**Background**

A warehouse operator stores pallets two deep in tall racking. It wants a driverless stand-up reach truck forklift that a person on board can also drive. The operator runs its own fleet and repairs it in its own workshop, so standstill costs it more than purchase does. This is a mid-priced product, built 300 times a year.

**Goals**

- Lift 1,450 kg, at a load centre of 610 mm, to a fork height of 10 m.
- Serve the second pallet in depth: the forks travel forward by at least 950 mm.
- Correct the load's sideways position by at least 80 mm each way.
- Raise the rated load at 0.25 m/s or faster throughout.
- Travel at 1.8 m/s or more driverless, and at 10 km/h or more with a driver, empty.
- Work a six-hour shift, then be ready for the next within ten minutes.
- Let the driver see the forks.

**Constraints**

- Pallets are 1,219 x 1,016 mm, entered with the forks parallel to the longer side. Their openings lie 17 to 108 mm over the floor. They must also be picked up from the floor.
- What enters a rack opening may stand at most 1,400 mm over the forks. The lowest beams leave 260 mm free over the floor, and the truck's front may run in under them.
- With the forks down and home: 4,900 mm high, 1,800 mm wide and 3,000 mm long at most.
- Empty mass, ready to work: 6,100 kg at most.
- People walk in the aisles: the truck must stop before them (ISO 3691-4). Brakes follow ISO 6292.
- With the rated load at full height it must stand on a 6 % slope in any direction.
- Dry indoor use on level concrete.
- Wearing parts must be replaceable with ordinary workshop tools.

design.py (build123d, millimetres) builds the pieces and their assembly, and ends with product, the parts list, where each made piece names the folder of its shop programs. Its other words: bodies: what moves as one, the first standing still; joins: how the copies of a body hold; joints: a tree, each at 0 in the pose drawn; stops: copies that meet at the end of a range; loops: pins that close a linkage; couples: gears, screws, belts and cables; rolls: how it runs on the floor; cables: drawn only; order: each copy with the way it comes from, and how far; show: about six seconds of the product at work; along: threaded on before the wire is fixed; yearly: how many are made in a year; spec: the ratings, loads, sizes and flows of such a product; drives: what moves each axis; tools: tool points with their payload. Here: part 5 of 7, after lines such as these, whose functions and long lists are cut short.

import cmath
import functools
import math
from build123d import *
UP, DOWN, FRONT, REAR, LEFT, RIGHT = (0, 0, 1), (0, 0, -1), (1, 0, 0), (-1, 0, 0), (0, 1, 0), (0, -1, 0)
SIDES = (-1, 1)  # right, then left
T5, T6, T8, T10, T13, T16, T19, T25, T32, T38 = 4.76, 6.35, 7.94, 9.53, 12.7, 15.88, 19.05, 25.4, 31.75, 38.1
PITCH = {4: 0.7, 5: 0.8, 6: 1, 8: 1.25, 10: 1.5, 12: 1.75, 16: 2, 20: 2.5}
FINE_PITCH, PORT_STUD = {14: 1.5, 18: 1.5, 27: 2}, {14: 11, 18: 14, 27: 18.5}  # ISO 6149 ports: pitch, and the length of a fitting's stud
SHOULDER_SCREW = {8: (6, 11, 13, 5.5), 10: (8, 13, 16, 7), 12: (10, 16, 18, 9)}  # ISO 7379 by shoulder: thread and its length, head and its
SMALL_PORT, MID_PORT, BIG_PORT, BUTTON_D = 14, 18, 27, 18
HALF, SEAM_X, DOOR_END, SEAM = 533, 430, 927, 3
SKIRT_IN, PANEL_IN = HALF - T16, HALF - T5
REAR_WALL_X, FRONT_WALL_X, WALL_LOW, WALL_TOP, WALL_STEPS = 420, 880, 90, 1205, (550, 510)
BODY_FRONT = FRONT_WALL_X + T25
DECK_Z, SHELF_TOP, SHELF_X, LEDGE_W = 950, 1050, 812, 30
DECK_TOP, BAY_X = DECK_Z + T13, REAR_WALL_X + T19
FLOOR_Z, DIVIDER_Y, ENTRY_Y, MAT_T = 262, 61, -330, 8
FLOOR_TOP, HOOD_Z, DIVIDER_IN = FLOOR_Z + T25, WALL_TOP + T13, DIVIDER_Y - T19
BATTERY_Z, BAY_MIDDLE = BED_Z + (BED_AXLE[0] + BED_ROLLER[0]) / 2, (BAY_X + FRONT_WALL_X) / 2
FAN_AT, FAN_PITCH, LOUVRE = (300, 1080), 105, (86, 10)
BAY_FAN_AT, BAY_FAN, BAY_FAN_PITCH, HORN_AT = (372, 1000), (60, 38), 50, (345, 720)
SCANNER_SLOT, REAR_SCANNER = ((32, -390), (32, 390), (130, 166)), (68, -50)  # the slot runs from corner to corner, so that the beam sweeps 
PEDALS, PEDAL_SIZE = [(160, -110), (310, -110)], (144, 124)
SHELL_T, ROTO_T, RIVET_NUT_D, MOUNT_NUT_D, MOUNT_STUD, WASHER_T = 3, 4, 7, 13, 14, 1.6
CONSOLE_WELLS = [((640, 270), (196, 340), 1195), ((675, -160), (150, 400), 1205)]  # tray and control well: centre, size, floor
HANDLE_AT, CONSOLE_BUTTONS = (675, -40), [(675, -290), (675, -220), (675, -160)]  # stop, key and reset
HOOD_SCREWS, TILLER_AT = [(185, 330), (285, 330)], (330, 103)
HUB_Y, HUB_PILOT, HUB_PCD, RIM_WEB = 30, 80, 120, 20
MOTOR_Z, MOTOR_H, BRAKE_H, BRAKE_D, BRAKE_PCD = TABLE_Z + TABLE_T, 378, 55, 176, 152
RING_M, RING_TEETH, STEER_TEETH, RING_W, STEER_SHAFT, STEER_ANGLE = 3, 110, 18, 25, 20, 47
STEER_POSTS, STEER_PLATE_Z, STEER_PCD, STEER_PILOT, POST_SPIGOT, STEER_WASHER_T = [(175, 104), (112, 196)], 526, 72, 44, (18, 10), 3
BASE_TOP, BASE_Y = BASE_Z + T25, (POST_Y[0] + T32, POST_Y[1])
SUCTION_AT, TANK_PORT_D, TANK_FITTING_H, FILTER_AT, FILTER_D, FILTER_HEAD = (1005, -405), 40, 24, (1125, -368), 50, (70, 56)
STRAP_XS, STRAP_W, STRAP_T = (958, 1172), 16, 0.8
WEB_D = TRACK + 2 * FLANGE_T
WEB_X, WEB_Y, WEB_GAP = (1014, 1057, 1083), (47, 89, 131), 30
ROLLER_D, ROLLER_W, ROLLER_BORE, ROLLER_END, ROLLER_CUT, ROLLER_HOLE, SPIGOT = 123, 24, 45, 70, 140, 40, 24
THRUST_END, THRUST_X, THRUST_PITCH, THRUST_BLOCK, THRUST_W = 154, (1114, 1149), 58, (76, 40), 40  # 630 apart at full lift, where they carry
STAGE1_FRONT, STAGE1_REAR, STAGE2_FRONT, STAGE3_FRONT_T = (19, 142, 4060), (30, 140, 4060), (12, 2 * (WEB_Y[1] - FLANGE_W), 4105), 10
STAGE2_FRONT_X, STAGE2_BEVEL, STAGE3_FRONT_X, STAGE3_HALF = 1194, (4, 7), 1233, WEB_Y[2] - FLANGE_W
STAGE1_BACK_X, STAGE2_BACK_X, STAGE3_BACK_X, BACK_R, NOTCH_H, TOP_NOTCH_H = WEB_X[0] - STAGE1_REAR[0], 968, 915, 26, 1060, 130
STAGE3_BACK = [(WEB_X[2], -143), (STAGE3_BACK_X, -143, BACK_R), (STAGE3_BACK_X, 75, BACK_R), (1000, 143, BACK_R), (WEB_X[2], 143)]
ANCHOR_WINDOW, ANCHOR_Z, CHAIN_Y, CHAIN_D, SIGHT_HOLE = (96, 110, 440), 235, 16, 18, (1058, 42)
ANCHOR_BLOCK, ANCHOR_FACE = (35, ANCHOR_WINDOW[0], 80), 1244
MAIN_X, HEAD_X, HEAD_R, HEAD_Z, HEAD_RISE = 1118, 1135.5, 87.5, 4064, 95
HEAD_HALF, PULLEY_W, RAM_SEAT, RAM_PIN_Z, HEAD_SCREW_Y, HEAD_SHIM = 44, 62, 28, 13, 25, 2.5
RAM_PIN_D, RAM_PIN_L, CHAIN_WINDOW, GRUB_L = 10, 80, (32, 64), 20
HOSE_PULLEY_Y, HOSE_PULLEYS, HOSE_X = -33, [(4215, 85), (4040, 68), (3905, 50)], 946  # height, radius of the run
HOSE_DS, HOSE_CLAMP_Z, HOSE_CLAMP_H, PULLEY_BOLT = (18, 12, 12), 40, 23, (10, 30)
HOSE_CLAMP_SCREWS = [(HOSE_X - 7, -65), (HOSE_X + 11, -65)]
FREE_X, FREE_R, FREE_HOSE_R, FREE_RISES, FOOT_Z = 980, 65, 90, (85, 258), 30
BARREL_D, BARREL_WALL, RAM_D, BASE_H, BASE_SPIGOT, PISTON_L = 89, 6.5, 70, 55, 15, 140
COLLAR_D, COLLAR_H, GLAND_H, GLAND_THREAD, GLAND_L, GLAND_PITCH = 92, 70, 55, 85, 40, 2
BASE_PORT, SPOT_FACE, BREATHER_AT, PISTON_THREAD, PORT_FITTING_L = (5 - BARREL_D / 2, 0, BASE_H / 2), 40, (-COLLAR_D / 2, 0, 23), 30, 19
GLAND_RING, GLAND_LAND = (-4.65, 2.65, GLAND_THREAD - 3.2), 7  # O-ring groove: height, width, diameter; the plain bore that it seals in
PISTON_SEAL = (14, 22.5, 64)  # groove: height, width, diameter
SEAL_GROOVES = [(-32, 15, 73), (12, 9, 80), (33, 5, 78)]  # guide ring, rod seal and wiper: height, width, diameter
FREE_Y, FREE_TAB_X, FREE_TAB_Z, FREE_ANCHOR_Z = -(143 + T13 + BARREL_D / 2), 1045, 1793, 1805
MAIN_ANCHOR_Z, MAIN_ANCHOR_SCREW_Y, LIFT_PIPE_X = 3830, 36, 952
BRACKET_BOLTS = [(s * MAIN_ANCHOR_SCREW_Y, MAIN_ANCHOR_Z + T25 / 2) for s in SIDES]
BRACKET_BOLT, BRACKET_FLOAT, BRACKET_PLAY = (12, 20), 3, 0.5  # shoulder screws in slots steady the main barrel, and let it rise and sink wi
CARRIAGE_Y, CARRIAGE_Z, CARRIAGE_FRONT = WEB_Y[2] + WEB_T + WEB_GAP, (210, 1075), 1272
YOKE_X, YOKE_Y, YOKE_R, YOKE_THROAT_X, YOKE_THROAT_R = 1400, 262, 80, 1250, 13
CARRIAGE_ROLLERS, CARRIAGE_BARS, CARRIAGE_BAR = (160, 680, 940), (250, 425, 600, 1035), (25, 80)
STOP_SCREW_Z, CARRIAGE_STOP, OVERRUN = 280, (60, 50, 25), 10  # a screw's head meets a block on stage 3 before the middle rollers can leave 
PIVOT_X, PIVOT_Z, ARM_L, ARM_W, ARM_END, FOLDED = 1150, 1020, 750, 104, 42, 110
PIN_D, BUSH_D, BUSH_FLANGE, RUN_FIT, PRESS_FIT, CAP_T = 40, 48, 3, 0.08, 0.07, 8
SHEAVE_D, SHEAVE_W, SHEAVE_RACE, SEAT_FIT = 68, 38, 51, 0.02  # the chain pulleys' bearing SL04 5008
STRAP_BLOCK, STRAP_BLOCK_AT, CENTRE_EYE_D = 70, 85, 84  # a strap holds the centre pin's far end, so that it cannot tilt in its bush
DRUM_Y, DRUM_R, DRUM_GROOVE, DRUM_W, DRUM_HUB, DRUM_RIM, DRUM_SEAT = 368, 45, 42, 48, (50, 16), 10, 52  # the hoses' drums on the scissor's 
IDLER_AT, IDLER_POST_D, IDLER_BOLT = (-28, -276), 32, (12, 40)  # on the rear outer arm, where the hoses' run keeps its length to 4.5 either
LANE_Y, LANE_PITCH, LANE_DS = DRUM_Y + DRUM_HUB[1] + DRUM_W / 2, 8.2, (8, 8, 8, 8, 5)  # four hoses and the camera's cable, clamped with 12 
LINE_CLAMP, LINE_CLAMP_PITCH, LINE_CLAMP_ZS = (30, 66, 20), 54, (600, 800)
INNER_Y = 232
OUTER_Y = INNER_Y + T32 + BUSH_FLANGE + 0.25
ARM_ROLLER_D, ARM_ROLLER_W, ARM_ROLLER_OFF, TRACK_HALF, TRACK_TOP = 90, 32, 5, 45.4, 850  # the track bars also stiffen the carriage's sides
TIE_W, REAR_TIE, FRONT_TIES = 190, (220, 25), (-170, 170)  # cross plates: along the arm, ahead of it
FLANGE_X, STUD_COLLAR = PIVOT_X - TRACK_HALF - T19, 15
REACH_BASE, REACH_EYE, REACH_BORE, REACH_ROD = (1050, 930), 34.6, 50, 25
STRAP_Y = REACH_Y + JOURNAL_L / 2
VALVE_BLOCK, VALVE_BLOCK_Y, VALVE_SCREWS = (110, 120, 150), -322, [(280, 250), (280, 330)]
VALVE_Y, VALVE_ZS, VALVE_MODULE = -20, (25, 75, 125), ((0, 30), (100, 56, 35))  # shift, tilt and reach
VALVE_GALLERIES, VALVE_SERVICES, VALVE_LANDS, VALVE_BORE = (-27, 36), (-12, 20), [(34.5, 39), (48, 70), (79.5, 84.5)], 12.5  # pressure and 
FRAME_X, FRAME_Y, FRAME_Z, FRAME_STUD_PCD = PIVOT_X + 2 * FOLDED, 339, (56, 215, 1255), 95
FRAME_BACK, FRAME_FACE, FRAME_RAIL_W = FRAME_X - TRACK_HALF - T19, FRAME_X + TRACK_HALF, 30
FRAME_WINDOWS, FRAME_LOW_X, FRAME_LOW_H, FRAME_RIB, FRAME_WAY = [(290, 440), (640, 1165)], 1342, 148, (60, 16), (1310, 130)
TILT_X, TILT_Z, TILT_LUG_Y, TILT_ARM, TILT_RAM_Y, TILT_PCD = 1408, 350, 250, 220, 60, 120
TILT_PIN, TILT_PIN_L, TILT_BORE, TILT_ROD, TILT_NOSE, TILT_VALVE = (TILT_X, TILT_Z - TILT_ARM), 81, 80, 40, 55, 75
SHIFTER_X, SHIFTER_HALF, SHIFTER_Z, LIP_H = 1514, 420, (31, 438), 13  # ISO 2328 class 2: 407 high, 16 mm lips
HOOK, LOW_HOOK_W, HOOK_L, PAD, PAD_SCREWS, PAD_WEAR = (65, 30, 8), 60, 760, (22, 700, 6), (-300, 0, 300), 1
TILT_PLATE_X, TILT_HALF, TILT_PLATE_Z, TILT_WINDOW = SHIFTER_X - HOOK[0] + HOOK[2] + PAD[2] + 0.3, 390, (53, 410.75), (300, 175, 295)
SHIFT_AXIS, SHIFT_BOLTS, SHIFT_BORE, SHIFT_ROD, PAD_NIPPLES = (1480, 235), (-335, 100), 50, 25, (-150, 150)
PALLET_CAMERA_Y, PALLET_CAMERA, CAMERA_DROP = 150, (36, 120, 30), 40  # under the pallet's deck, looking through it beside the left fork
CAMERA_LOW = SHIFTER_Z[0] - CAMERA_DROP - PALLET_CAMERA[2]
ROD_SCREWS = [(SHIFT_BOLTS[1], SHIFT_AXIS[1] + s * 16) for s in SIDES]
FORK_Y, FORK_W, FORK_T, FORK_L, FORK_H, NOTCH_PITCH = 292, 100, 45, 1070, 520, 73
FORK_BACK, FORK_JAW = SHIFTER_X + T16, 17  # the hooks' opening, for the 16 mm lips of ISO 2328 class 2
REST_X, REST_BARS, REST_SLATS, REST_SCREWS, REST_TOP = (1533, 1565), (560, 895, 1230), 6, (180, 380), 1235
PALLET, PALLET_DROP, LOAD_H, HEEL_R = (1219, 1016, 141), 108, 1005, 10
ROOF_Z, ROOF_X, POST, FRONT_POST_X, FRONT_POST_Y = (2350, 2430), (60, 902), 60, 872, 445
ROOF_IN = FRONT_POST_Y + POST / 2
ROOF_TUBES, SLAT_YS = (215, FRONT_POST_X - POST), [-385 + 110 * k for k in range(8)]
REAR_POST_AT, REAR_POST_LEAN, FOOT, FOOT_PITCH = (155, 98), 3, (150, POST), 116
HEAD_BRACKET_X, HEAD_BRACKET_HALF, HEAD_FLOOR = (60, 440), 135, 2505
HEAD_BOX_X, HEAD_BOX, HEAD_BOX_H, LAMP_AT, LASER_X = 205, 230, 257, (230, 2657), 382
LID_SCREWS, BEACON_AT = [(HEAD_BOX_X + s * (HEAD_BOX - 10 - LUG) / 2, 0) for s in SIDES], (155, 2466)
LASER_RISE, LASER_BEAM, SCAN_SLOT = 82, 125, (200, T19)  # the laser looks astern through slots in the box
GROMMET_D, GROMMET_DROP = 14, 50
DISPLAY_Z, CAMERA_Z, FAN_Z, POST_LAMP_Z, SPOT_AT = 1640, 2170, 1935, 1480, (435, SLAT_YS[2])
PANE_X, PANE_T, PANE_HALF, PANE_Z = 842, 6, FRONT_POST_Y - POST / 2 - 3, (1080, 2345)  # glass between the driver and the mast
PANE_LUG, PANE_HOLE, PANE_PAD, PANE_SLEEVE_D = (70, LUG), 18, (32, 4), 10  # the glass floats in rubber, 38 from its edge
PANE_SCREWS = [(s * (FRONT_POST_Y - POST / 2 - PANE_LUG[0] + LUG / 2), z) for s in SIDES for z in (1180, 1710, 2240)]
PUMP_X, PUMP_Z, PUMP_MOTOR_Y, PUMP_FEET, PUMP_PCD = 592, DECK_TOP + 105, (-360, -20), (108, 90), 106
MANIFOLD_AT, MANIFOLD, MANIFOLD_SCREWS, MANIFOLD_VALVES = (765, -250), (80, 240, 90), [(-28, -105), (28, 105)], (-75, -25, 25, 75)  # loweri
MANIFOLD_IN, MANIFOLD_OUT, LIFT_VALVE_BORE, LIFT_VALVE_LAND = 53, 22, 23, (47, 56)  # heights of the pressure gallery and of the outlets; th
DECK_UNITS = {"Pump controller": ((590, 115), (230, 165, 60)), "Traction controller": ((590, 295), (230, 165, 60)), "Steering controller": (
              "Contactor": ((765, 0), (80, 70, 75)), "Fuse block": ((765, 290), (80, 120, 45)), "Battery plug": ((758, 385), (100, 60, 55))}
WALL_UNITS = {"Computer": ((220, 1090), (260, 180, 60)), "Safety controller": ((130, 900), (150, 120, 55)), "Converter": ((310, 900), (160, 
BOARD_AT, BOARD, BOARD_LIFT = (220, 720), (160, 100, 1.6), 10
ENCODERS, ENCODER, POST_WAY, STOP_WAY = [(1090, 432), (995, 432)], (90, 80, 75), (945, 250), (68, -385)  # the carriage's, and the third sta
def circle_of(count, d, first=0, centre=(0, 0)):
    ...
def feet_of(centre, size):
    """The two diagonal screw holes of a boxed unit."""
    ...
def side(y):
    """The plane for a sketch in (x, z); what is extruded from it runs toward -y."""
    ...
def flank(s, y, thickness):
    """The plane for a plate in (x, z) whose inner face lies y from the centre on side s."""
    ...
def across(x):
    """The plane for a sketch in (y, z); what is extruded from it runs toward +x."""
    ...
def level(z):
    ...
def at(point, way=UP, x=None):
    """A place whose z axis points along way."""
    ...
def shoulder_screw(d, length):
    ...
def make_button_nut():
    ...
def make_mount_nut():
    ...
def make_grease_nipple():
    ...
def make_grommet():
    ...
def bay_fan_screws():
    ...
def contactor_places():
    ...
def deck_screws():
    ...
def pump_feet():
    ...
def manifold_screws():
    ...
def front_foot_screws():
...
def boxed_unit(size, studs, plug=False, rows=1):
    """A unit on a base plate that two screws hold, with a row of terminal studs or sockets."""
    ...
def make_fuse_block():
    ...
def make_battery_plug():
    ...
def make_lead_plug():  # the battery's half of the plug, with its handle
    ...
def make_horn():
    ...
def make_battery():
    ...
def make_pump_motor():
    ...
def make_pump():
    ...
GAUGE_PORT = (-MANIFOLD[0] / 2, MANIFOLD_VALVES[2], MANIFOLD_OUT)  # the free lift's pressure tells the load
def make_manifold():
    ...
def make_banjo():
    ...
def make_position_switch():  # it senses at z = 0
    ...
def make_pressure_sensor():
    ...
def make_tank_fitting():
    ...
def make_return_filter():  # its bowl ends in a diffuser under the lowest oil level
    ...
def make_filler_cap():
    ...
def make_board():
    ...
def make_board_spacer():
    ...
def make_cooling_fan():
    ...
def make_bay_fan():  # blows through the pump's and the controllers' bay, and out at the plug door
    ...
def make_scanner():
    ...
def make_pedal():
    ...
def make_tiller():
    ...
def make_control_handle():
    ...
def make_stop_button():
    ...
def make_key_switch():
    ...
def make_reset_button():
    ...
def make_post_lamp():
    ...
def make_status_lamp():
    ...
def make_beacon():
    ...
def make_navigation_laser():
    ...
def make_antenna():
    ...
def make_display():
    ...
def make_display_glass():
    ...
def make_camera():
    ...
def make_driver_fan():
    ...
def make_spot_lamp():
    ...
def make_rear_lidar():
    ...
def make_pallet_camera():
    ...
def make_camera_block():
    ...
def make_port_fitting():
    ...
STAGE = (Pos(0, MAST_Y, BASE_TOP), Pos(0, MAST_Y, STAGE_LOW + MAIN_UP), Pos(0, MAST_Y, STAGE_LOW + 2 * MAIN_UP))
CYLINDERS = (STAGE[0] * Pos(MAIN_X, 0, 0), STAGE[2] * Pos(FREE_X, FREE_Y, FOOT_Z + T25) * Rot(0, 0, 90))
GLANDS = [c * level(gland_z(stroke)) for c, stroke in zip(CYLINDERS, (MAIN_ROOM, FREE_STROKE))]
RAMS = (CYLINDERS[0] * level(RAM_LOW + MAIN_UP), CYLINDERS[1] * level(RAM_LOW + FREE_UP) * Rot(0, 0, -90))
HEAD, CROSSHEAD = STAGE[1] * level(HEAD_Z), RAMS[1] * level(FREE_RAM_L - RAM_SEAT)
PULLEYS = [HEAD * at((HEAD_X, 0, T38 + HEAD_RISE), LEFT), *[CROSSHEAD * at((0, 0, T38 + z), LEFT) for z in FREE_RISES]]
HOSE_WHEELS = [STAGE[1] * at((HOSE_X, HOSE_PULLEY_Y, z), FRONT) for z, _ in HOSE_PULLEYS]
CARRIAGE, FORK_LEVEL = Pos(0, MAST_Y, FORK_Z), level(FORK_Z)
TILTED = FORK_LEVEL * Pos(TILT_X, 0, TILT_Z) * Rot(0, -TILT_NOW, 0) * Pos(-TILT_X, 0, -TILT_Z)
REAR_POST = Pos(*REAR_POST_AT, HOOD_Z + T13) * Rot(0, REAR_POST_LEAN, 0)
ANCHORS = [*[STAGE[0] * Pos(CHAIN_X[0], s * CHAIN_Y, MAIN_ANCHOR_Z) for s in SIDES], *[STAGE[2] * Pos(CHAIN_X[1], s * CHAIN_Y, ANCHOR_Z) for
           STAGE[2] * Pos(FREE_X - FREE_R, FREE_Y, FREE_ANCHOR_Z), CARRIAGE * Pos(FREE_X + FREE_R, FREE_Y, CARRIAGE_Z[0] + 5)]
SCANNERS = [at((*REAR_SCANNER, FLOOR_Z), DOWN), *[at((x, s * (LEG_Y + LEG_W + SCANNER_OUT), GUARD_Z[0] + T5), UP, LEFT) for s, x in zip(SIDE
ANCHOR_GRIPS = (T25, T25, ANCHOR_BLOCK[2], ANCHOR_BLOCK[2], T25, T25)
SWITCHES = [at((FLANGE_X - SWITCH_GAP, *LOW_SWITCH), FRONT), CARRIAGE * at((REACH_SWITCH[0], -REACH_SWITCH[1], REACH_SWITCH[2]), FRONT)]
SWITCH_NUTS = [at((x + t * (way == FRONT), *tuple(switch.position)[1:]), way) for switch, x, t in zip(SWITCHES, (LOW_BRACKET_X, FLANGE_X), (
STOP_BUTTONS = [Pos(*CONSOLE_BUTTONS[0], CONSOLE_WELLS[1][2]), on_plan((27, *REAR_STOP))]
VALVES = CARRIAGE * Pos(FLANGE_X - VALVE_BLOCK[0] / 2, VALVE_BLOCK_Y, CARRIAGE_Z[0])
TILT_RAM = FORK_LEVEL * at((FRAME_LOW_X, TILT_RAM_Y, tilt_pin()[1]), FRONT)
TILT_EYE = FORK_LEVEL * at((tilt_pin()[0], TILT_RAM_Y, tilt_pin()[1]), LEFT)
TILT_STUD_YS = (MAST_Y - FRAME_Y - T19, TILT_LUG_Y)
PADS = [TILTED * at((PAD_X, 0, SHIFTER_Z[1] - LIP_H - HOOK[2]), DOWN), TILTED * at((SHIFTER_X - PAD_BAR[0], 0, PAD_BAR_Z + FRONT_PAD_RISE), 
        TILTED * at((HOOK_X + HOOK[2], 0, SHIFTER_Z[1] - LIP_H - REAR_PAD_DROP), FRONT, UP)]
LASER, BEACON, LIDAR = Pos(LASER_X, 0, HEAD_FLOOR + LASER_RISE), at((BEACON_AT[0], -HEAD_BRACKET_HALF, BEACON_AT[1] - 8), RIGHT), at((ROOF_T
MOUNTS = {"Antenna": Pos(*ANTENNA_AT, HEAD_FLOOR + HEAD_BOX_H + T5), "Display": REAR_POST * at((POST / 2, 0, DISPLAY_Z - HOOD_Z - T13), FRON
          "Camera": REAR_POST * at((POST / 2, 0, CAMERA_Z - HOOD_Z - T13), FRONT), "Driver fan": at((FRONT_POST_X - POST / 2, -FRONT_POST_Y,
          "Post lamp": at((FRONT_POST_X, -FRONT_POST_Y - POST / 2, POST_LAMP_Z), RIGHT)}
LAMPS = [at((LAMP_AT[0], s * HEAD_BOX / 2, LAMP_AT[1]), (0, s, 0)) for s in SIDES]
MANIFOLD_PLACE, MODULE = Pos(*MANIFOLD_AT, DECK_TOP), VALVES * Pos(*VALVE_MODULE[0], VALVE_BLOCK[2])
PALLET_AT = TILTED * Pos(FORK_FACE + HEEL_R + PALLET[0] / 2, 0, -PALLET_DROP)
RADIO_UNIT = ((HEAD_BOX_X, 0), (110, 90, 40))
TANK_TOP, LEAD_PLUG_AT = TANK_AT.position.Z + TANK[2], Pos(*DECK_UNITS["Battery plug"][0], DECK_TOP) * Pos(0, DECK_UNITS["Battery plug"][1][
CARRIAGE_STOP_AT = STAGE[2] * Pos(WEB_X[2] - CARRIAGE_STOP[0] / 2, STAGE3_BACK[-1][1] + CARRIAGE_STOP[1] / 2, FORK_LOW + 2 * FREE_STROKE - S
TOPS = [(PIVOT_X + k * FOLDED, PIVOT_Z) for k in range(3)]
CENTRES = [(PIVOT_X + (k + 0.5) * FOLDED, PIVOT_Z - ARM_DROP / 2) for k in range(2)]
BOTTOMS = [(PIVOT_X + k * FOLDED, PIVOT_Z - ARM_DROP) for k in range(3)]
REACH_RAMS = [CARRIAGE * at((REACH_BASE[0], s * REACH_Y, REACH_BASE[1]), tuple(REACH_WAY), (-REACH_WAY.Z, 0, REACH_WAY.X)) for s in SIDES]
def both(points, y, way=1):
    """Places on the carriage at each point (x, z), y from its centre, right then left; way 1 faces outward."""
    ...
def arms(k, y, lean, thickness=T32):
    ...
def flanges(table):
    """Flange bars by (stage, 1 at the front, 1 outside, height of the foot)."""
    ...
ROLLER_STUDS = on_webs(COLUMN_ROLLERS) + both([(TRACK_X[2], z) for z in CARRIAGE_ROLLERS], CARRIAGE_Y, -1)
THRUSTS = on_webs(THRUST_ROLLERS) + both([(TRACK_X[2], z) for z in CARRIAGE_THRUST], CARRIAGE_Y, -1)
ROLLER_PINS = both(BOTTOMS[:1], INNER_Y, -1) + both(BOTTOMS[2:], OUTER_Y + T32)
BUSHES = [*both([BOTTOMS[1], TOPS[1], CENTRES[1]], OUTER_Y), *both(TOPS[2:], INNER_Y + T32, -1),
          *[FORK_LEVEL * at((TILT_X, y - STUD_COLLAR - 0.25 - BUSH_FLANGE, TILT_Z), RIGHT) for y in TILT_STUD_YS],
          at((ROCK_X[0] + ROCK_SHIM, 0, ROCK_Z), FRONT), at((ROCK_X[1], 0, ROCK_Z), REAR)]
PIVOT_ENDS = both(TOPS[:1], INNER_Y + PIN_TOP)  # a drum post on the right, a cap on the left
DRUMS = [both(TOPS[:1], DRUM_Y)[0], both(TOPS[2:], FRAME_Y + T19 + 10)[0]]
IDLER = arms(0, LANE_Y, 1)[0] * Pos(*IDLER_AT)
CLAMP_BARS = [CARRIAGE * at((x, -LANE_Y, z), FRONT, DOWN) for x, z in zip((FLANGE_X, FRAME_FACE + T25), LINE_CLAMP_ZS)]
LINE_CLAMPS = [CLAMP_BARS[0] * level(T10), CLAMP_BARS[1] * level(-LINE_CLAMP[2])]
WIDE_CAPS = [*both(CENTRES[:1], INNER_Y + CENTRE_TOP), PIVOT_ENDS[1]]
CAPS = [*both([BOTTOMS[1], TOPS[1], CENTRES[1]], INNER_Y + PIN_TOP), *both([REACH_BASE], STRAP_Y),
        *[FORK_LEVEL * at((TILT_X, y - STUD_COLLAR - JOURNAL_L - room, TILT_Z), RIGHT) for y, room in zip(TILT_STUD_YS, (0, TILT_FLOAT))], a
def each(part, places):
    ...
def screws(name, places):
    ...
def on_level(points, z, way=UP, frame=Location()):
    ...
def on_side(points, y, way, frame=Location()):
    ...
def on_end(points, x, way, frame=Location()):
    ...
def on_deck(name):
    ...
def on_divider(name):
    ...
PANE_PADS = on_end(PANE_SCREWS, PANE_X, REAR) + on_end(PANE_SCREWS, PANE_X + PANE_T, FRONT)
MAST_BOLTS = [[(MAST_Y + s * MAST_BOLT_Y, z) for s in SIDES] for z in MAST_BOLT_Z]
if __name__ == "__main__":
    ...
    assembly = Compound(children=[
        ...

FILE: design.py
        *each(make_middle_flange(), flanges([(0, 1, 1, 0), (1, -1, -1, ROLLER_CUT)])),  # Middle flange
        *each(make_flange(), flanges([(2, -1, 1, 0), (2, 1, -1, 0), (2, 1, 1, 0)])),  # Flange
        *each(make_short_flange(), flanges([(1, 1, 1, 0), (2, -1, -1, ROLLER_CUT)])),  # Short flange
        STAGE[0] * Pos(WEB_X[0] + WEB_D + STAGE1_FRONT[0] / 2, 0) * make_stage_1_front(),  # Stage 1 front-1
        STAGE[0] * Pos(STAGE1_BACK_X + STAGE1_REAR[0] / 2, 0) * make_stage_1_back(),  # Stage 1 back-1
        STAGE[1] * Pos(STAGE2_FRONT_X, 0) * make_stage_2_front(),  # Stage 2 front-1
        STAGE[1] * make_stage_2_back(),  # Stage 2 back-1
        STAGE[1] * make_stage_2_top(),  # Stage 2 top-1
        STAGE[2] * Pos(STAGE3_FRONT_X + STAGE3_FRONT_T / 2, 0, ANCHOR_WINDOW[2]) * make_stage_3_front(),  # Stage 3 front-1
        STAGE[2] * across(ANCHOR_FACE - T25) * make_stage_3_foot(),  # Stage 3 foot-1
        STAGE[2] * make_stage_3_back(),  # Stage 3 back-1
        STAGE[2] * side(T16 / 2) * make_lifting_lug(),  # Lifting lug-1
        STAGE[2] * level(ANCHOR_Z) * make_anchor_block(),  # Anchor block-1
        STAGE[2] * level(HOSE_CLAMP_Z) * make_hose_shelf(),  # Hose shelf-1
        STAGE[2] * level(HOSE_CLAMP_Z + T8) * make_hose_clamp(),  # Hose clamp-1
        *screws("Clamp screw", on_level(HOSE_CLAMP_SCREWS, HOSE_CLAMP_Z + T8 + HOSE_CLAMP_H, UP, STAGE[2])),  # Clamp screw
        STAGE[2] * level(FOOT_Z) * make_cylinder_foot(),  # Cylinder foot-1
        CARRIAGE_STOP_AT * make_carriage_stop(),  # Carriage stop-1
        *each(make_roller_stud(), ROLLER_STUDS),  # Roller stud
        *each(make_column_roller(), [place * level(3) for place in ROLLER_STUDS]),  # Column roller
        *each(make_thrust_roller(), THRUSTS),  # Thrust roller
        *screws("Thrust screw", [place * Pos(s * THRUST_PITCH / 2, 0, 14) for place in THRUSTS for s in SIDES]),  # Thrust screw
        *screws("Mast bolt", on_end(MAST_BOLTS[1], FRONT_WALL_X, REAR)),  # Mast bolt
        *screws("Lower mast bolt", on_end(MAST_BOLTS[0], BODY_FRONT, REAR)),  # Lower mast bolt
        # lift cylinders and chains
        *each(make_cylinder_base(), CYLINDERS),  # Cylinder base
        *each(make_port_fitting(), [c * at(BASE_PORT, REAR) for c in CYLINDERS]),  # Port fitting
        CYLINDERS[0] * level(BASE_H) * make_main_barrel(),  # Main barrel-1
        CYLINDERS[1] * level(BASE_H) * make_free_barrel(),  # Free barrel-1
        *each(make_cylinder_collar(), [g * level(-COLLAR_H) for g in GLANDS]),  # Cylinder collar

        *each(make_breather(), [g * level(-COLLAR_H) * at(BREATHER_AT, REAR) for g in GLANDS]),  # Breather
        *each(make_gland(), GLANDS),  # Gland
        *each(make_guide_ring(), [g * level(SEAL_GROOVES[0][0] + 0.1) for g in GLANDS]),  # Guide ring
        *each(make_rod_seal(), [g * level(SEAL_GROOVES[1][0] + 0.5) for g in GLANDS]),  # Rod seal
        *each(make_wiper(), [g * level(SEAL_GROOVES[2][0] + 0.25) for g in GLANDS]),  # Wiper
        *each(make_gland_ring(), [g * level(GLAND_RING[0] + GLAND_RING[1] / 2) for g in GLANDS]),  # Gland ring
        RAMS[0] * make_main_ram(),  # Main ram-1
        RAMS[1] * make_free_ram(),  # Free ram-1
        RAMS[0] * make_stop_tube(),  # Stop tube-1
        *each(make_piston(), [r * level(-PISTON_L) for r in RAMS]),  # Piston
        *each(make_piston_seal(), [r * level(PISTON_SEAL[0] + 0.25 - PISTON_L) for r in RAMS]),  # Piston seal
        *screws("Piston stud", [r * level(PISTON_THREAD) for r in RAMS]),  # Piston stud
        *each(make_ram_pin(), [HEAD * at((MAIN_X, -RAM_PIN_L / 2, RAM_PIN_Z), LEFT), CROSSHEAD * at((0, -RAM_PIN_L / 2, RAM_PIN_Z), LEFT)]),  # Ram pin
        STAGE[0] * level(MAIN_ANCHOR_Z) * make_main_anchor_bracket(),  # Main anchor bracket-1
        *each(shoulder_screw(*BRACKET_BOLT), on_end(BRACKET_BOLTS, WEB_X[0], REAR, STAGE[0])),  # Bracket bolt
        STAGE[2] * Pos(FREE_X, FREE_Y, FREE_ANCHOR_Z) * make_free_anchor_bracket(),  # Free anchor bracket-1
        STAGE[2] * side(STAGE3_BACK[0][1]) * make_barrel_tab(),  # Barrel tab-1
        *screws("Tab screw", on_side(free_tab_screws(), STAGE3_BACK[0][1] - T13, RIGHT, STAGE[2])),  # Tab screw
        *each(make_chain_anchor(), ANCHORS[:2] + ANCHORS[4:]),  # Chain anchor
        *each(make_long_chain_anchor(), ANCHORS[2:4]),  # Long chain anchor
        *screws("Anchor nut", [a * place for a, grip in zip(ANCHORS, ANCHOR_GRIPS) for place in (level(grip), at((0, 0, 0), DOWN))]),  # Anchor nut
        HEAD * make_head_base(),  # Head base-1
        *each(make_head_shim(), [HEAD * across(x) for x in (STAGE2_BACK_X + T8, STAGE2_FRONT_X - HEAD_SHIM)]),  # Head shim
        *each(make_head_cheek(), [HEAD * level(T38) * flank(s, HEAD_HALF - T10, T10) for s in SIDES]),  # Head cheek
        HEAD * Pos(990, 0, T38) * make_head_tie(),  # Head tie-1
        *screws("Head screw", [HEAD * at((x, s * HEAD_SCREW_Y, T38 / 2), way) for x, way in ((STAGE2_BACK_X, REAR), (STAGE2_FRONT_X + STAGE2_FRONT[0], FRONT)) for s in SIDES]),  # Head screw
        CROSSHEAD * make_crosshead_base(),  # Crosshead base-1
        *each(make_crosshead_cheek(), [CROSSHEAD * level(T38) * flank(s, HEAD_HALF - T10, T10) for s in SIDES]),  # Crosshead cheek
        *each(make_pulley_axle(), [wheel * level(-HEAD_HALF) for wheel in PULLEYS]),  # Pulley axle
        *screws("Axle grub", [Pos(Vector(way) * (PIN_D / 2 + GRUB_L) + (0, s * (HEAD_HALF - T10 / 2), 0)) * at(wheel.position, way) for wheel, way in zip(PULLEYS, (UP, FRONT, FRONT)) for s in SIDES]),  # Axle grub
        PULLEYS[0] * make_head_pulley(),  # Head pulley-1
        PULLEYS[1] * make_chain_pulley(),  # Chain pulley-1
        *each(make_sheave_outer(), [wheel * level(-SHEAVE_W / 2) for wheel in PULLEYS[:2]]),  # Sheave outer ring
        *each(make_sheave_inner(), [wheel * level(-SHEAVE_W / 2) for wheel in PULLEYS[:2]]),  # Sheave inner ring
        *each(make_sheave_spacer(), [wheel * at((0, 0, s * SHEAVE_W / 2), (0, 0, s)) for wheel in PULLEYS[:2] for s in SIDES]),  # Sheave spacer
        PULLEYS[2] * make_crosshead_pulley(),  # Crosshead pulley-1
        HOSE_WHEELS[0] * make_lift_hose_pulley(),  # Lift hose pulley-1
        HOSE_WHEELS[1] * make_twin_hose_pulley(),  # Twin hose pulley-1
        HOSE_WHEELS[2] * make_cable_pulley(),  # Cable pulley-1
        *each(shoulder_screw(*PULLEY_BOLT), [wheel * at((0, 0, STAGE2_BACK_X - HOSE_X), DOWN) for wheel in HOSE_WHEELS]),  # Pulley bolt
        # carriage and scissor
        *each(make_carriage_side(), [CARRIAGE * flank(s, CARRIAGE_Y, T19) for s in SIDES]),  # Carriage side
        *each(make_carriage_bar(), [CARRIAGE * side(CARRIAGE_Y) * Pos(CARRIAGE_FRONT - CARRIAGE_BAR[0] / 2, z) for z in CARRIAGE_BARS]),  # Carriage bar
        *each(make_carriage_flange(), [CARRIAGE * at((FLANGE_X + T19 * (s < 0), 0, 0), (s, 0, 0), (0, s, 0)) for s in SIDES]),  # Carriage flange
        CARRIAGE * level(CARRIAGE_Z[1]) * make_carriage_yoke(),  # Carriage yoke-1
        *each(make_pivot_cheek(), [CARRIAGE * flank(s, YOKE_Y - T19, T19) for s in SIDES]),  # Pivot cheek
        *each(make_track_bar(), [CARRIAGE * Pos(x, s * y, CARRIAGE_Z[0]) for x, y in ((PIVOT_X + TRACK_HALF + 9.5, CARRIAGE_Y + T19 + FRAME_RAIL_W / 2), (FRAME_X - TRACK_HALF - 9.5, FRAME_Y - FRAME_RAIL_W / 2)) for s in SIDES]),  # Track bar
        *each(make_reach_lug(), [CARRIAGE * flank(s, OUTER_Y + T32 - T25, T25) for s in SIDES]),  # Reach lug
        CARRIAGE * level(CARRIAGE_Z[0] + 5) * make_chain_bracket(),  # Chain bracket-1
        *screws("Stop screw", on_end([(CARRIAGE_Y + T19 / 2, STOP_SCREW_Z)], FLANGE_X, REAR, CARRIAGE)),  # Stop screw
        *each(make_pivot_stud(), both(TOPS[:1], CARRIAGE_Y)),  # Pivot stud
        *each(make_short_stud(), both([REACH_BASE], OUTER_Y + T32) + [FORK_LEVEL * at((TILT_X, TILT_STUD_YS[0], TILT_Z), RIGHT)]),  # Short stud
        FORK_LEVEL * at((TILT_X, TILT_STUD_YS[1], TILT_Z), RIGHT) * make_long_stud(),  # Long stud-1
        *each(make_rear_outer_arm(), arms(0, OUTER_Y, 1)),  # Rear outer arm
        *each(make_strap_block(), [arm * Pos(0, -STRAP_BLOCK_AT) for arm in arms(0, OUTER_Y + T32, 1, STRAP_Y - OUTER_Y - T32)]),  # Strap block
        *each(make_centre_strap(), arms(0, STRAP_Y, 1, T25)),  # Centre strap
        *each(make_rear_inner_arm(), arms(0, INNER_Y, -1)),  # Rear inner arm
        *each(make_front_outer_arm(), arms(1, OUTER_Y, 1)),  # Front outer arm
        *each(make_front_inner_arm(), arms(1, INNER_Y, -1)),  # Front inner arm
        *each(make_arm_tie(), [arms(k, INNER_Y, -1)[1] * Pos(ahead, along, T32) for k, along, ahead in ((0, REAR_TIE[0], REAR_TIE[1] + 8), *[(1, q, 12) for q in FRONT_TIES])]),  # Arm tie
        *each(make_centre_pin(), both(CENTRES[:1], INNER_Y)),  # Centre pin
        *each(make_scissor_pin(), both([TOPS[1], BOTTOMS[1], CENTRES[1]], INNER_Y)),  # Scissor pin
        *each(make_roller_pin(), ROLLER_PINS),  # Roller pin
        *each(make_arm_roller(), [place * level(ARM_ROLLER_OFF) for place in ROLLER_PINS]),  # Arm roller
        *each(make_bush(), BUSHES),  # Bush
        *each(make_pivot_bush(), both(TOPS[:1], OUTER_Y)),  # Pivot bush
        *each(make_centre_bush(), both(CENTRES[:1], OUTER_Y)),  # Centre bush
        *each(make_strap_bush(), both(CENTRES[:1], STRAP_Y + 0.2)),  # Strap bush
        *each(make_pin_cap(), CAPS),  # Pin cap
        *each(make_wide_cap(), WIDE_CAPS),  # Wide cap
        *screws("Cap screw", [cap * level(CAP_T) for cap in CAPS + WIDE_CAPS]),  # Cap screw
        *each(make_eye_spacer(), both(CENTRES[:1], INNER_Y + PIN_TOP)),  # Eye spacer
        PIVOT_ENDS[0] * make_drum_post(),  # Drum post-1
        *each(make_hose_drum(), DRUMS),  # Hose drum
        *screws("Drum screw", [DRUMS[0] * level(DRUM_SEAT)]),  # Drum screw
        *screws("Short drum screw", [DRUMS[1] * level(DRUM_SEAT)]),  # Short drum screw
        IDLER * level(OUTER_Y + T32 - LANE_Y) * make_idler_post(),  # Idler post-1
        IDLER * make_hose_idler(),  # Hose idler-1
        IDLER * level(IDLER_Y - LANE_Y) * shoulder_screw(*IDLER_BOLT),  # Idler bolt-1
        *each(make_clamp_bar(), CLAMP_BARS),  # Clamp bar
        *each(make_line_clamp(), LINE_CLAMPS),  # Line clamp
        *screws("Line clamp screw", [clamp * at((0, s * LINE_CLAMP_PITCH / 2, z), way) for clamp, z, way in zip(LINE_CLAMPS, (LINE_CLAMP[2], 0), (UP, DOWN)) for s in SIDES]),  # Line clamp screw
        *each(make_reach_barrel(), REACH_RAMS),  # Reach barrel
        *each(make_reach_rod(), REACH_RAMS),  # Reach rod
        VALVES * make_valve_block(),  # Valve block-1
        *screws("Valve block screw", on_end([(-y, z) for y, z in VALVE_SCREWS], FLANGE_X - VALVE_BLOCK[0], REAR, CARRIAGE)),  # Valve block screw
        *each(make_direction_valve(), on_end([(VALVE_Y, z) for z in VALVE_ZS], -VALVE_BLOCK[0] / 2, REAR, VALVES)),  # Direction valve
        *each(make_reach_tee(), on_side([(x, VALVE_ZS[2]) for x in VALVE_SERVICES], -VALVE_BLOCK[1] / 2, RIGHT, VALVES)),  # Reach tee
        MODULE * boxed_unit(VALVE_MODULE[1], 4),  # Valve module-1
        *screws("Module screw", on_level(feet_of((0, 0), VALVE_MODULE[1]), 8, UP, MODULE)),  # Module screw
        # fork frame, tilt frame, shifter and forks
        *each(make_frame_side(), [CARRIAGE * flank(s, FRAME_Y, T19) for s in SIDES]),  # Frame side
        CARRIAGE * across(FRAME_FACE) * make_frame_front(),  # Frame front-1
        CARRIAGE * across(FRAME_LOW_X) * make_frame_bottom(),  # Frame bottom-1
        *each(make_frame_rib(), [CARRIAGE * side(FRAME_Y) * Pos(FRAME_LOW_X - FRAME_RIB[0] / 2, FRAME_Z[0] + FRAME_LOW_H / 2 + s * (FRAME_LOW_H - FRAME_RIB[1]) / 2) for s in SIDES]),  # Frame rib
        FORK_LEVEL * side(TILT_LUG_Y + T19) * make_frame_lug(),  # Frame lug-1
        *each(make_frame_stud(), [CARRIAGE * at((FRAME_X, s * (FRAME_Y + T19), PIVOT_Z), (0, -s, 0), UP) for s in SIDES]),  # Frame stud
        *screws("Stud screw", both(frame_stud_screws(), FRAME_Y + T19 + 10)),  # Stud screw
        TILT_RAM * make_tilt_barrel(),  # Tilt barrel-1
        TILT_RAM * make_tilt_rod(),  # Tilt rod-1
        *screws("Tilt screw", on_end(tilt_screws(), FRAME_LOW_X - 15, REAR, CARRIAGE)),  # Tilt screw
        TILT_EYE * level(-TILT_PIN_L / 2) * make_tilt_pin(),  # Tilt pin-1
        TILTED * across(TILT_PLATE_X) * make_tilt_plate(),  # Tilt plate-1
        *each(make_tilt_hanger(), [TILTED * side(y - STUD_COLLAR - 0.25 - BUSH_FLANGE) for y in TILT_STUD_YS]),  # Tilt hanger
        *each(make_push_lug(), [TILTED * Pos(0, TILT_RAM_Y) * flank(s, TILT_ROD / 2 + 1, T19) for s in SIDES]),  # Push lug
        TILTED * across(SHIFTER_X) * make_shifter_plate(),  # Shifter plate-1
        TILTED * at((HOOK_X, 0, SHIFTER_Z[1] - LIP_H), LEFT) * make_upper_hook(),  # Upper hook-1
        TILTED * side(0) * Pos(SHIFTER_X - LOW_HOOK_W, SHIFTER_Z[0] + LIP_H) * make_lower_hook(),  # Lower hook-1
        TILTED * side(0) * Pos(SHIFTER_X - PAD_BAR[0] / 2, PAD_BAR_Z) * make_pad_bar(),  # Pad bar-1
        *each(make_slide_pad(), PADS),  # Slide pad
        *each(make_grease_nipple(), on_level([(PAD_X, y) for y in PAD_NIPPLES], SHIFTER_Z[1] - LIP_H, UP, TILTED)),  # Grease nipple
        *screws("Pad screw", [place * Pos(0, y, PAD[2] - PAD_WEAR) for place in PADS for y in PAD_SCREWS]),  # Pad screw
        TILTED * make_shift_barrel(),  # Shift barrel-1
        TILTED * make_shift_rod(),  # Shift rod-1
        *screws("Barrel bolt", [TILTED * at((TILT_PLATE_X, SHIFT_BOLTS[0], SHIFT_AXIS[1]), REAR)]),  # Barrel bolt
        *screws("Rod screw", on_end(ROD_SCREWS, FORK_BACK, FRONT, TILTED)),  # Rod screw
        *each(make_fork(), [TILTED * Pos(0, s * FORK_Y) for s in SIDES]),  # Fork
        *each(make_fork_latch(), [TILTED * Pos(SHIFTER_X + T16 / 2, s * FORK_Y, SHIFTER_Z[1]) for s in SIDES]),  # Fork latch
        *each(make_backrest_side(), [TILTED * flank(s, SHIFTER_HALF, T13) for s in SIDES]),  # Backrest side
        *each(make_backrest_bar(), [TILTED * side(SHIFTER_HALF) * Pos(sum(REST_X) / 2, z) for z in REST_BARS]),  # Backrest bar
        *each(make_backrest_slat(), [TILTED * Pos(REST_X[1] + 3, (k - (REST_SLATS - 1) / 2) * 2 * SHIFTER_HALF / (REST_SLATS + 1), REST_BARS[0] - 5) for k in range(REST_SLATS)]),  # Backrest slat
        *screws("Backrest bolt", [TILTED * at((SHIFTER_X + T16 / 2, s * (SHIFTER_HALF + T13), z), (0, s, 0)) for s in SIDES for z in REST_SCREWS]),  # Backrest bolt
        TILTED * at((SHIFTER_X + T16 / 2, 0, SHIFTER_Z[0] - CAMERA_DROP / 2), LEFT) * make_camera_block(),  # Camera block-1
        TILTED * Pos(SHIFTER_X + T16 / 2, 0, CAMERA_LOW) * make_pallet_camera(),  # Pallet camera-1
        *screws("Camera screw", on_level([(SHIFTER_X + T16 / 2, y) for y in camera_screws()], CAMERA_LOW, DOWN, TILTED)),  # Camera screw
        PALLET_AT * make_pallet(),  # Pallet-1
        PALLET_AT * Pos(-25, 0, PALLET[2]) * make_load(),  # Load-1
        # overhead guard and sensor head
        Location() * make_roof_rail(),  # Roof rail-1
        at((ROOF_TUBES[0], 0, ROOF_Z[1] - POST / 2), LEFT) * make_rear_roof_tube(),  # Rear roof tube-1
        at((ROOF_TUBES[1], 0, ROOF_Z[1] - POST / 2), LEFT) * make_front_roof_tube(),  # Front roof tube-1
        *each(make_roof_slat(), [at((ROOF_TUBES[0] + POST / 2, y, ROOF_Z[1] - 25), FRONT, RIGHT) for y in SLAT_YS]),  # Roof slat
        *each(make_front_post(), [Pos(FRONT_POST_X, s * FRONT_POST_Y, POST_FOOT_Z) for s in SIDES]),  # Front post
        *each(make_post_plug(), [Pos(FRONT_POST_X, s * FRONT_POST_Y, ROOF_Z[1]) for s in SIDES]),  # Post plug
        REAR_POST * make_rear_post(),  # Rear post-1
        *each(make_post_foot(), [*[at((FRONT_POST_X, s * FRONT_POST_Y, SHELF_TOP), UP, LEFT) for s in SIDES], Pos(*REAR_POST_AT, HOOD_Z)]),  # Post foot
        *each(make_gusset(), [flank(s, ROOF_IN, T10) for s in SIDES]),  # Gusset
        across(PANE_X) * make_mast_pane(),  # Mast pane-1
        *each(make_pane_lug(), [at((PANE_X + PANE_T + PANE_PAD[1], y, z), FRONT, (0, y, 0)) for y, z in PANE_SCREWS]),  # Pane lug
        *each(make_pane_pad(), PANE_PADS),  # Pane pad
        *each(make_pane_sleeve(), on_end(PANE_SCREWS, PANE_X - PANE_PAD[1], FRONT)),  # Pane sleeve
        *each(make_pane_washer(), on_end(PANE_SCREWS, PANE_X - PANE_PAD[1], REAR)),  # Pane washer
        *screws("Pane screw", on_end(PANE_SCREWS, PANE_X - PANE_PAD[1] - WASHER_T, REAR)),  # Pane screw
        *screws("Foot screw", on_level(front_foot_screws(), POST_FOOT_Z) + on_level(rear_foot_screws(), HOOD_Z + T13)),  # Foot screw
        across(0) * make_head_bracket(),  # Head bracket-1
        Pos(HEAD_BOX_X, 0, HEAD_FLOOR) * make_head_box(),  # Head box-1
        level(HEAD_FLOOR + HEAD_BOX_H) * make_head_lid(),  # Head lid-1
        *screws("Lid screw", on_level(LID_SCREWS, HEAD_FLOOR + HEAD_BOX_H + T5)),  # Lid screw
        Pos(*RADIO_UNIT[0], HEAD_FLOOR) * boxed_unit(RADIO_UNIT[1], 2),  # Radio-1
        *each(make_mount_nut(), MOUNTS.values()),  # Mount nut
        MOUNTS["Antenna"] * make_antenna(),  # Antenna-1
        *each(make_status_lamp(), LAMPS),  # Status lamp
        BEACON * make_beacon(),  # Beacon-1
        LASER * make_navigation_laser(),  # Navigation laser-1
        LASER * level(-LASER_RISE) * make_laser_stand(),  # Laser stand-1
        *screws("Laser screw", on_level(scanner_screws((0, 0)), -LASER_RISE - T6, DOWN, LASER)),  # Laser screw
        LIDAR * make_rear_lidar(),  # Rear lidar-1
        at((*SPOT_AT, ROOF_Z[1] - 50), DOWN, REAR) * make_spot_lamp(),  # Spot lamp-1
        MOUNTS["Display"] * make_display(),  # Display-1
        MOUNTS["Display"] * make_display_glass(),  # Display glass-1
        MOUNTS["Camera"] * make_camera(),  # Camera-1
        *each(make_grommet(), on_end([(0, z - HOOD_Z - T13 - GROMMET_DROP) for z in (DISPLAY_Z, CAMERA_Z)], POST / 2, FRONT, REAR_POST)),  # Grommet
        MOUNTS["Driver fan"] * make_driver_fan(),  # Driver fan-1
        MOUNTS["Post lamp"] * make_post_lamp(),  # Post lamp-1
        # supply, hydraulics and controls
        Pos(BAY_MIDDLE, 0, BATTERY_Z) * make_battery(),  # Battery-1
        on_deck("Battery plug") * make_battery_plug(),  # Battery plug-1
        LEAD_PLUG_AT * make_lead_plug(),  # Lead plug-1
        on_deck("Fuse block") * make_fuse_block(),  # Fuse block-1
        *each(boxed_unit(DECK_UNITS["Contactor"][1], 2), on_level(contactor_places(), DECK_TOP)),  # Contactor
        on_deck("Traction controller") * boxed_unit(DECK_UNITS["Traction controller"][1], 5, plug=True),  # Traction controller-1
        on_deck("Pump controller") * boxed_unit(DECK_UNITS["Pump controller"][1], 5, plug=True),  # Pump controller-1
        on_deck("Steering controller") * boxed_unit(DECK_UNITS["Steering controller"][1], 5, plug=True),  # Steering controller-1
        on_divider("Computer") * boxed_unit(WALL_UNITS["Computer"][1], 8),  # Computer-1
        on_divider("Safety controller") * boxed_unit(WALL_UNITS["Safety controller"][1], 8, rows=3),  # Safety controller-1

        on_divider("Converter") * boxed_unit(WALL_UNITS["Converter"][1], 4),  # Converter-1
        at((BOARD_AT[0], DIVIDER_Y + BOARD_LIFT, BOARD_AT[1]), LEFT, REAR) * make_board(),  # Stop board-1
        *each(make_board_spacer(), on_side(board_screws(), DIVIDER_Y, LEFT)),  # Board spacer
        *screws("Board screw", on_side(board_screws(), DIVIDER_Y + BOARD_LIFT + BOARD[2], LEFT)),  # Board screw
        *each(boxed_unit(ENCODER, 2), on_level(ENCODERS, BASE_TOP)),  # Height encoder
        *each(make_position_switch(), SWITCHES),  # Position switch
        at((HORN_AT[0], DIVIDER_Y, HORN_AT[1]), LEFT) * make_horn(),  # Horn-1
        Pos(*TILLER_AT, HOOD_Z) * make_tiller(),  # Tiller-1
        *screws("Unit screw", on_level(deck_screws(), DECK_TOP + 8) + on_side(wall_screws() + horn_screws(), DIVIDER_Y + 8, LEFT) + on_level(encoder_screws(), BASE_TOP + 8) + on_level(feet_of(*RADIO_UNIT), HEAD_FLOOR + 8) + on_level(feet_of(TILLER_AT, (100, 100)), HOOD_Z + 8)),  # Unit screw
        Location() * make_pump_motor(),  # Pump motor-1
        *screws("Pump foot screw", on_level(pump_feet(), DECK_TOP + 12)),  # Pump foot screw
        at((PUMP_X, PUMP_MOTOR_Y[0], PUMP_Z), RIGHT) * make_pump(),  # Pump-1
        *screws("Pump screw", on_side([(PUMP_X + s * PUMP_PCD / 2, PUMP_Z) for s in SIDES], PUMP_MOTOR_Y[0] - 12, RIGHT)),  # Pump screw
        MANIFOLD_PLACE * make_manifold(),  # Manifold-1
        *each(make_lift_valve(), on_level([(0, y) for y in MANIFOLD_VALVES], MANIFOLD[2], UP, MANIFOLD_PLACE)),  # Lift valve
        *screws("Manifold screw", on_level(manifold_screws(), DECK_TOP + MANIFOLD[2])),  # Manifold screw
        *each(make_banjo(), on_end([(y, MANIFOLD_OUT) for y in MANIFOLD_VALVES[1:]], MANIFOLD[0] / 2, FRONT, MANIFOLD_PLACE)),  # Banjo
        MANIFOLD_PLACE * at(GAUGE_PORT, REAR) * make_pressure_sensor(),  # Pressure sensor-1
        TANK_AT * make_tank(),  # Tank-1
        *each(make_tank_strap(), [Pos(x, *tuple(TANK_AT.position)[1:]) * across(0) for x in STRAP_XS]),  # Tank strap
        Pos(*FILTER_AT, TANK_TOP) * make_return_filter(),  # Return filter-1
        Pos(*FILTER_AT, TANK_TOP + FILTER_HEAD[1]) * make_filler_cap(),  # Filler cap-1
        Pos(*SUCTION_AT, TANK_TOP) * make_tank_fitting(),  # Tank fitting-1
        at((FAN_AT[0], PANEL_IN, FAN_AT[1]), RIGHT) * make_cooling_fan(),  # Cooling fan-1
        *screws("Fan screw", on_side(fan_screws(), HALF, LEFT)),  # Fan screw
        at((REAR_WALL_X, *BAY_FAN_AT), REAR) * make_bay_fan(),  # Bay fan-1
        *screws("Bay fan screw", on_end(bay_fan_screws(), REAR_WALL_X - BAY_FAN[1], REAR)),  # Bay fan screw
        *each(make_scanner(), SCANNERS),  # Safety scanner
        *screws("Floor screw", on_level(scanner_screws(REAR_SCANNER), FLOOR_TOP)),  # Floor screw
        *screws("Scanner screw", [place * at((*q, -T5), DOWN) for place in SCANNERS[1:] for q in scanner_screws((0, 0))]),  # Scanner screw
        *each(make_pedal(), on_level(PEDALS, FLOOR_TOP)),  # Pedal
        *screws("Pedal screw", on_level(pedal_screws(), FLOOR_TOP + 5)),  # Pedal screw
        Pos(*HANDLE_AT, CONSOLE_WELLS[1][2]) * make_control_handle(),  # Control handle-1
        *screws("Handle screw", on_level(handle_screws(), CONSOLE_WELLS[1][2] - SHELL_T, DOWN)),  # Handle screw
        *each(make_stop_button(), STOP_BUTTONS),  # Stop button
        Pos(*CONSOLE_BUTTONS[1], CONSOLE_WELLS[1][2]) * make_key_switch(),  # Key switch-1
        Pos(*CONSOLE_BUTTONS[2], CONSOLE_WELLS[1][2]) * make_reset_button(),  # Reset button-1
        *each(make_button_nut(), on_level(CONSOLE_BUTTONS, CONSOLE_WELLS[1][2] - SHELL_T, DOWN) + [STOP_BUTTONS[1] * at((0, 0, -T5), DOWN)] + [lamp * at((0, 0, -5), DOWN) for lamp in LAMPS] + SWITCH_NUTS),  # Button nut
    ])


# ---------------------------------------------------------------- the product
S355, S690, WEAR, PIN_STEEL, CASE_STEEL, STEEL, ALU = "structural steel S355", "structural steel S690QL", "wear steel 450 HB", "alloy steel 42CrMo4", "case-hardening steel 16MnCr5", "mild steel S235", "aluminium 6061-T6"
BLACK, GREY, YELLOW, SHELL = "#2e2d36 paint", "#46475a paint", "#f2c40d paint", "#625f6e plastic"
MADE = [
    (S355, BLACK, "Battery floor, Rear bulkhead, Front bulkhead, Skirt, Operator floor, Divider, Deck, Console ledge, Front shelf, Hood plate, Shoulder shelf, Rock hanger, Upper mast block, Screw lug, Battery spacer, Battery gate, "
                  "Kick bar, Roller frame, Battery guide, Pad plate, Rock stop, Camera block, "
                  "Drive plate, Riser, Caster arm, Rock lug, Steer plate, Drive rim, Base plate, Cross beam, Lower mast block, Right post, Left post, Post lug, Right cross tube, Left cross tube, Tank shelf, Brace, Brace block, "
                  "Leg plate, Wheel plate, Toe cheek, Toe top, Toe nose, Scanner guard, Head base, Head cheek, Head tie, Crosshead base, Crosshead cheek, Track bar, Reach lug, "
                  "Chain bracket, Front outer arm, Arm tie, Frame side, Frame front, Frame bottom, Frame rib, Frame lug, Tilt plate, Tilt hanger, Push lug, Shifter plate, Upper hook, "
                  "Lower hook, Pad bar, Backrest side, Backrest bar, Backrest slat, Roof rail, Rear roof tube, Front roof tube, Roof slat, Front post, Rear post, Post foot, Gusset, Head bracket, Short stud, Long stud, "
                  "Switch bracket, Strap block, Centre strap, Idler post, Clamp bar, Pane lug"),
    (S355, GREY, "Carriage stop, Stage 1 front, Stage 1 back, Stage 2 front, Stage 2 back, Stage 3 front, Stage 3 back, Anchor block, Hose shelf, Cylinder foot, Roller stud, "
                 "Cylinder base, Main barrel, Free barrel, Cylinder collar, Main anchor bracket, Free anchor bracket, Barrel tab, Stage 2 top, Stage 3 foot, Lifting lug"),
    (S690, BLACK, "Carriage side, Carriage bar, Carriage yoke, Pivot cheek"),  # their corners would reach an estimated 412 MPa in the static test
    (WEAR, GREY, "Stage 1 web, Stage 2 web, Stage 3 web, Flange, Short flange, Long flange, Middle flange"),
    (WEAR, BLACK, "Carriage flange, Rear outer arm, Rear inner arm, Front inner arm, Rocker plate"),  # the rollers' track, and quenched and tempered plate for the arms and rockers
    (STEEL, YELLOW, "Rear panel, Motor door, Battery door, Plug door, Tank cover"), (STEEL, "#123c32 paint", "Head box, Head lid"),
    (STEEL, "zinc steel", "Hood spacer, Steer post, Bearing sleeve, Wheel spacer, Axle washer, Pin cap, Eye spacer, Sheave spacer, Drum post, Wide cap"), (STEEL, "steel", "Load hub"), (S355, "steel", "Stop tube"),
    (PIN_STEEL, "blackened steel", "Rock shaft, Wheel axle, Rocker pin, Tilt pin, Pulley axle, Pivot stud, Centre pin, Scissor pin, Roller pin, Frame stud, Head pulley, Chain pulley, Ring gear"), (CASE_STEEL, "steel", "Drive gear, Motor pinion, Steer pinion"),
    ("ductile iron", "cast iron", "Gear case, Turntable, Gland, Piston"), ("hardened shaft steel", "chrome", "Main ram, Free ram"), (ALU, "aluminium", "Manifold, Valve block, Laser stand"), (ALU, "black anodised aluminium", "Hose drum"),
    ("acetal (POM)", "black plastic", "Crosshead pulley, Lift hose pulley, Twin hose pulley, Cable pulley, Slide pad, Hose idler"), ("ABS", SHELL, "Console, Hood"), ("HDPE", SHELL, "Shoulder, Bolster, Tank"),
    ("rubber", "black rubber", "Floor mat"), ("foam", "black foam", "Back pad"), ("FR4", "green", "Stop board"),
]


def thread(male, d, start, way, length, pitch=None):
    return {"male": male, "d": d, "pitch": pitch or PITCH[d], "from": list(start), "to": list(Vector(start) + Vector(way) * length)}


def taps(d, points, way, length):
    return [thread(False, d, (*p, 0)[:3], way, length) for p in points]


def unit(name, finish, grams=None, material="steel", threads=None, **more):
    return {"bought": name, "finish": finish, "material": material, **({"grams": grams} if grams else {}), **({"threads": threads} if threads else {}), **more}


def fitting(name, finish, grams, d, length, material="PC"):
    return unit(name, finish, grams, material, [thread(True, d, (0, 0, 0), DOWN, length, FINE_PITCH.get(d))])


def hydraulic(name, grams, d, finish="zinc steel"):
    return fitting(name, finish, grams, d, PORT_STUD[d], "steel")


def shouldered(d, length):
    size, reach = SHOULDER_SCREW[d][:2]
    return unit(f"shoulder screw ISO 7379 {d} x {length}, M{size}", "blackened steel", threads=[thread(True, size, (0, 0, 0), DOWN, reach)])


CASTER_UNIT, BEVEL_UNIT = "twin-wheel swivel caster 180, polyurethane, 2,500 kg, with spring-applied brake 450 N m, release coil 24 V 30 W on slip rings", "right-angle spiral bevel wheel gearbox 6.67:1, 1,200 N m, oil bath, taper rollers"
MOTOR_UNIT, STEER_UNIT = "AC traction motor 36 V 7 kW, 22 N m, 58 N m peak", "brushless servo motor 36 V 0.8 kW with planetary gearbox 40:1, 90 N m, 120 N m peak, and absolute angle sensor"
SLEW_UNIT, REACH_UNIT = "four-point slewing bearing 230 x 356 x 40, sealed", "double-acting hydraulic cylinder 50/25 x 114, 21 MPa, with stroke sensor"
TILT_UNIT, SHIFT_UNIT = "flange-mounted hydraulic cylinder 80/40 x 27, 21 MPa, with counterbalance valve and stroke sensor", "double-acting hydraulic cylinder 50/25 x 200, 21 MPa, with stroke sensor"
FORK_UNIT, DISPLAY_UNIT = "forged fork ISO 2328 class 2A, 100 x 45 x 1070, with latch pin", "vehicle touch terminal 7 inch 24 V 12 W"
WHEEL_BEARING, SHEAVE_BEARING = "sealed ball bearing 6305-2RS, 25 x 62 x 17, 23 kN, 11.6 kN static", "sealed sheave bearing SL04 5008, full complement, 40 x 68 x 38, 116 kN static"
PLUG_UNIT, FILTER_UNIT = "battery connector 700 A, with pull handle", "tank-top return filter 160 l/min, 10 micron, with diffuser, filler and breather cap"
BOUGHT = {
    "Caster plate": unit(CASTER_UNIT, "zinc steel"), "Caster yoke": unit(CASTER_UNIT, BLACK), "Caster wheels": unit(CASTER_UNIT, "#4a4048 plastic", 9000), "Caster brake": unit(CASTER_UNIT, "zinc steel"),
    "Drive tyre": unit("press-on tyre 330 x 140, polyurethane on a steel band of 269.7 bore", "#26242a plastic", 9000),
    "Load tyre": unit("press-on tyre 127 x 107, polyurethane 95 Shore A on a steel band of 100 bore, 1,600 kg at walking pace", "#26242a plastic", 1100),
    "Bevel case": unit(BEVEL_UNIT, BLACK, 17000), "Bevel input": unit(BEVEL_UNIT, "steel"), "Bevel output": unit(BEVEL_UNIT, "steel", threads=taps(12, [(*q, HUB_Y) for q in circle_of(5, HUB_PCD, 18)], UP, 22)),
    "Traction motor": unit(MOTOR_UNIT, BLACK, 42000, threads=taps(8, [(*q, MOTOR_H) for q in circle_of(3, BRAKE_PCD, 90)], DOWN, 20)), "Traction rotor": unit(MOTOR_UNIT, "steel", 15000),
    "Brake": unit("spring-applied brake 55 N m, release coil 24 V 40 W", "zinc steel", 8500, threads=taps(4, [(*q, BRAKE_H) for q in circle_of(2, 70)], DOWN, 12)),
    "Motor encoder": unit("two-channel safety shaft encoder, sine and cosine, 5 V", "black plastic", 150, "PA6"), "Slewing inner ring": unit(SLEW_UNIT, "steel"), "Slewing outer ring": unit(SLEW_UNIT, "steel"),
    "Steer motor": unit(STEER_UNIT, BLACK, 9000, threads=taps(6, circle_of(4, STEER_PCD, STEER_ANGLE + 45), UP, 16)), "Steer output": unit(STEER_UNIT, "steel"),
    "Bearing outer ring": unit(WHEEL_BEARING, "steel", 170), "Bearing inner ring": unit(WHEEL_BEARING, "steel", 60), "Sheave outer ring": unit(SHEAVE_BEARING, "steel"), "Sheave inner ring": unit(SHEAVE_BEARING, "steel"),
    **{name: unit(f"{size}, high-strength bronze with graphite plugs, self-lubricating, 100 MPa", "bronze", None, "phosphor bronze")
       for name, size in (("Bush", "flanged bush 40 x 48 x 33"), ("Pivot bush", "flanged bush 50 x 58 x 33"), ("Centre bush", "flanged bush 60 x 68 x 33"), ("Strap bush", "plain bush 60 x 68 x 25"))},
    "Battery roller": unit("battery bed roller 40 x 300 on needle bearings, axle 17, 500 kg", "zinc steel", 1800),
    "Rock shim": unit("pack of shim rings 40 x 56, made up to 1 to 6 thick", "steel"), "Head shim": unit("pack of slotted shims 88 x 38, made up to 0.5 to 5 thick", "zinc steel"),
    "Pane pad": unit("glass-fixing bush 18 x 10 with collar 32 x 4, EPDM", "black rubber", None, "rubber"), "Pane sleeve": unit("spacer 10 x 6.4 x 14", "zinc steel"),
    "Case dowel": {"bought": "ISO2338 10x90"}, "Slewing dowel": {"bought": "ISO2338 8x40"}, "Steer washer": unit("hardened washer EN 14399-6 M12", "zinc steel"), "Pane washer": unit("large washer 6.4 x 30", "zinc steel"),
    "Washer": {"bought": "ISO7089 M6"}, "Ram pin": unit("slotted spring pin ISO 8752 10 x 80", "blackened steel", None, "spring steel"),
    "Column roller": unit("mast roller bearing 45 x 123 x 24, sealed, 60 kN, in grades of 0.5 on the diameter", "steel"), "Arm roller": unit("track roller bearing 40 x 90 x 32, full complement, sealed, 91 kN", "steel"),
    "Thrust roller": unit("mast side-thrust roller 29 x 40, full complement, in its block, with shim pack, 30 kN", "zinc steel"),
    "Rod seal": unit("U-cup rod seal 70 x 80 x 8, polyurethane", "blue rubber", None, "rubber NBR"), "Wiper": unit("wiper ring 70 x 78 x 4.5", "black rubber", None, "rubber NBR"),
    "Piston seal": unit("compact piston seal with guide rings 76 x 64 x 22, NBR", "blue rubber", None, "rubber NBR"),
    "Gland ring": unit("O-ring 81.6 x 2, NBR", "black rubber", None, "rubber NBR"), "Port fitting": hydraulic("hose-burst valve M27 x 2, with O-ring and face-seal end", 160, BIG_PORT),
    "Guide ring": unit("rod guide strip 70 x 73 x 15, cut to length, acetal", "white plastic", None, "acetal (POM)", flexible=True), "Oil plug": fitting("screw plug M12 with sealing ring", "zinc steel", None, 12, 9, "steel"),
    "Breather": fitting("sintered breather M6", "brass", None, 6, 7, "brass"), "Grease nipple": fitting("grease nipple DIN 71412 A M6", "zinc steel", None, 6, 6, "steel"),
    "Hose clamp": unit("split clamp for three hoses and two cables", "black plastic", None, "PP"), "Line clamp": unit("split clamp for four hoses and a cable", "black plastic", None, "PP"),
    "Tank strap": unit("worm-drive band clamp 16 x 0.8", "stainless steel", None, "stainless steel 304", flexible=True),
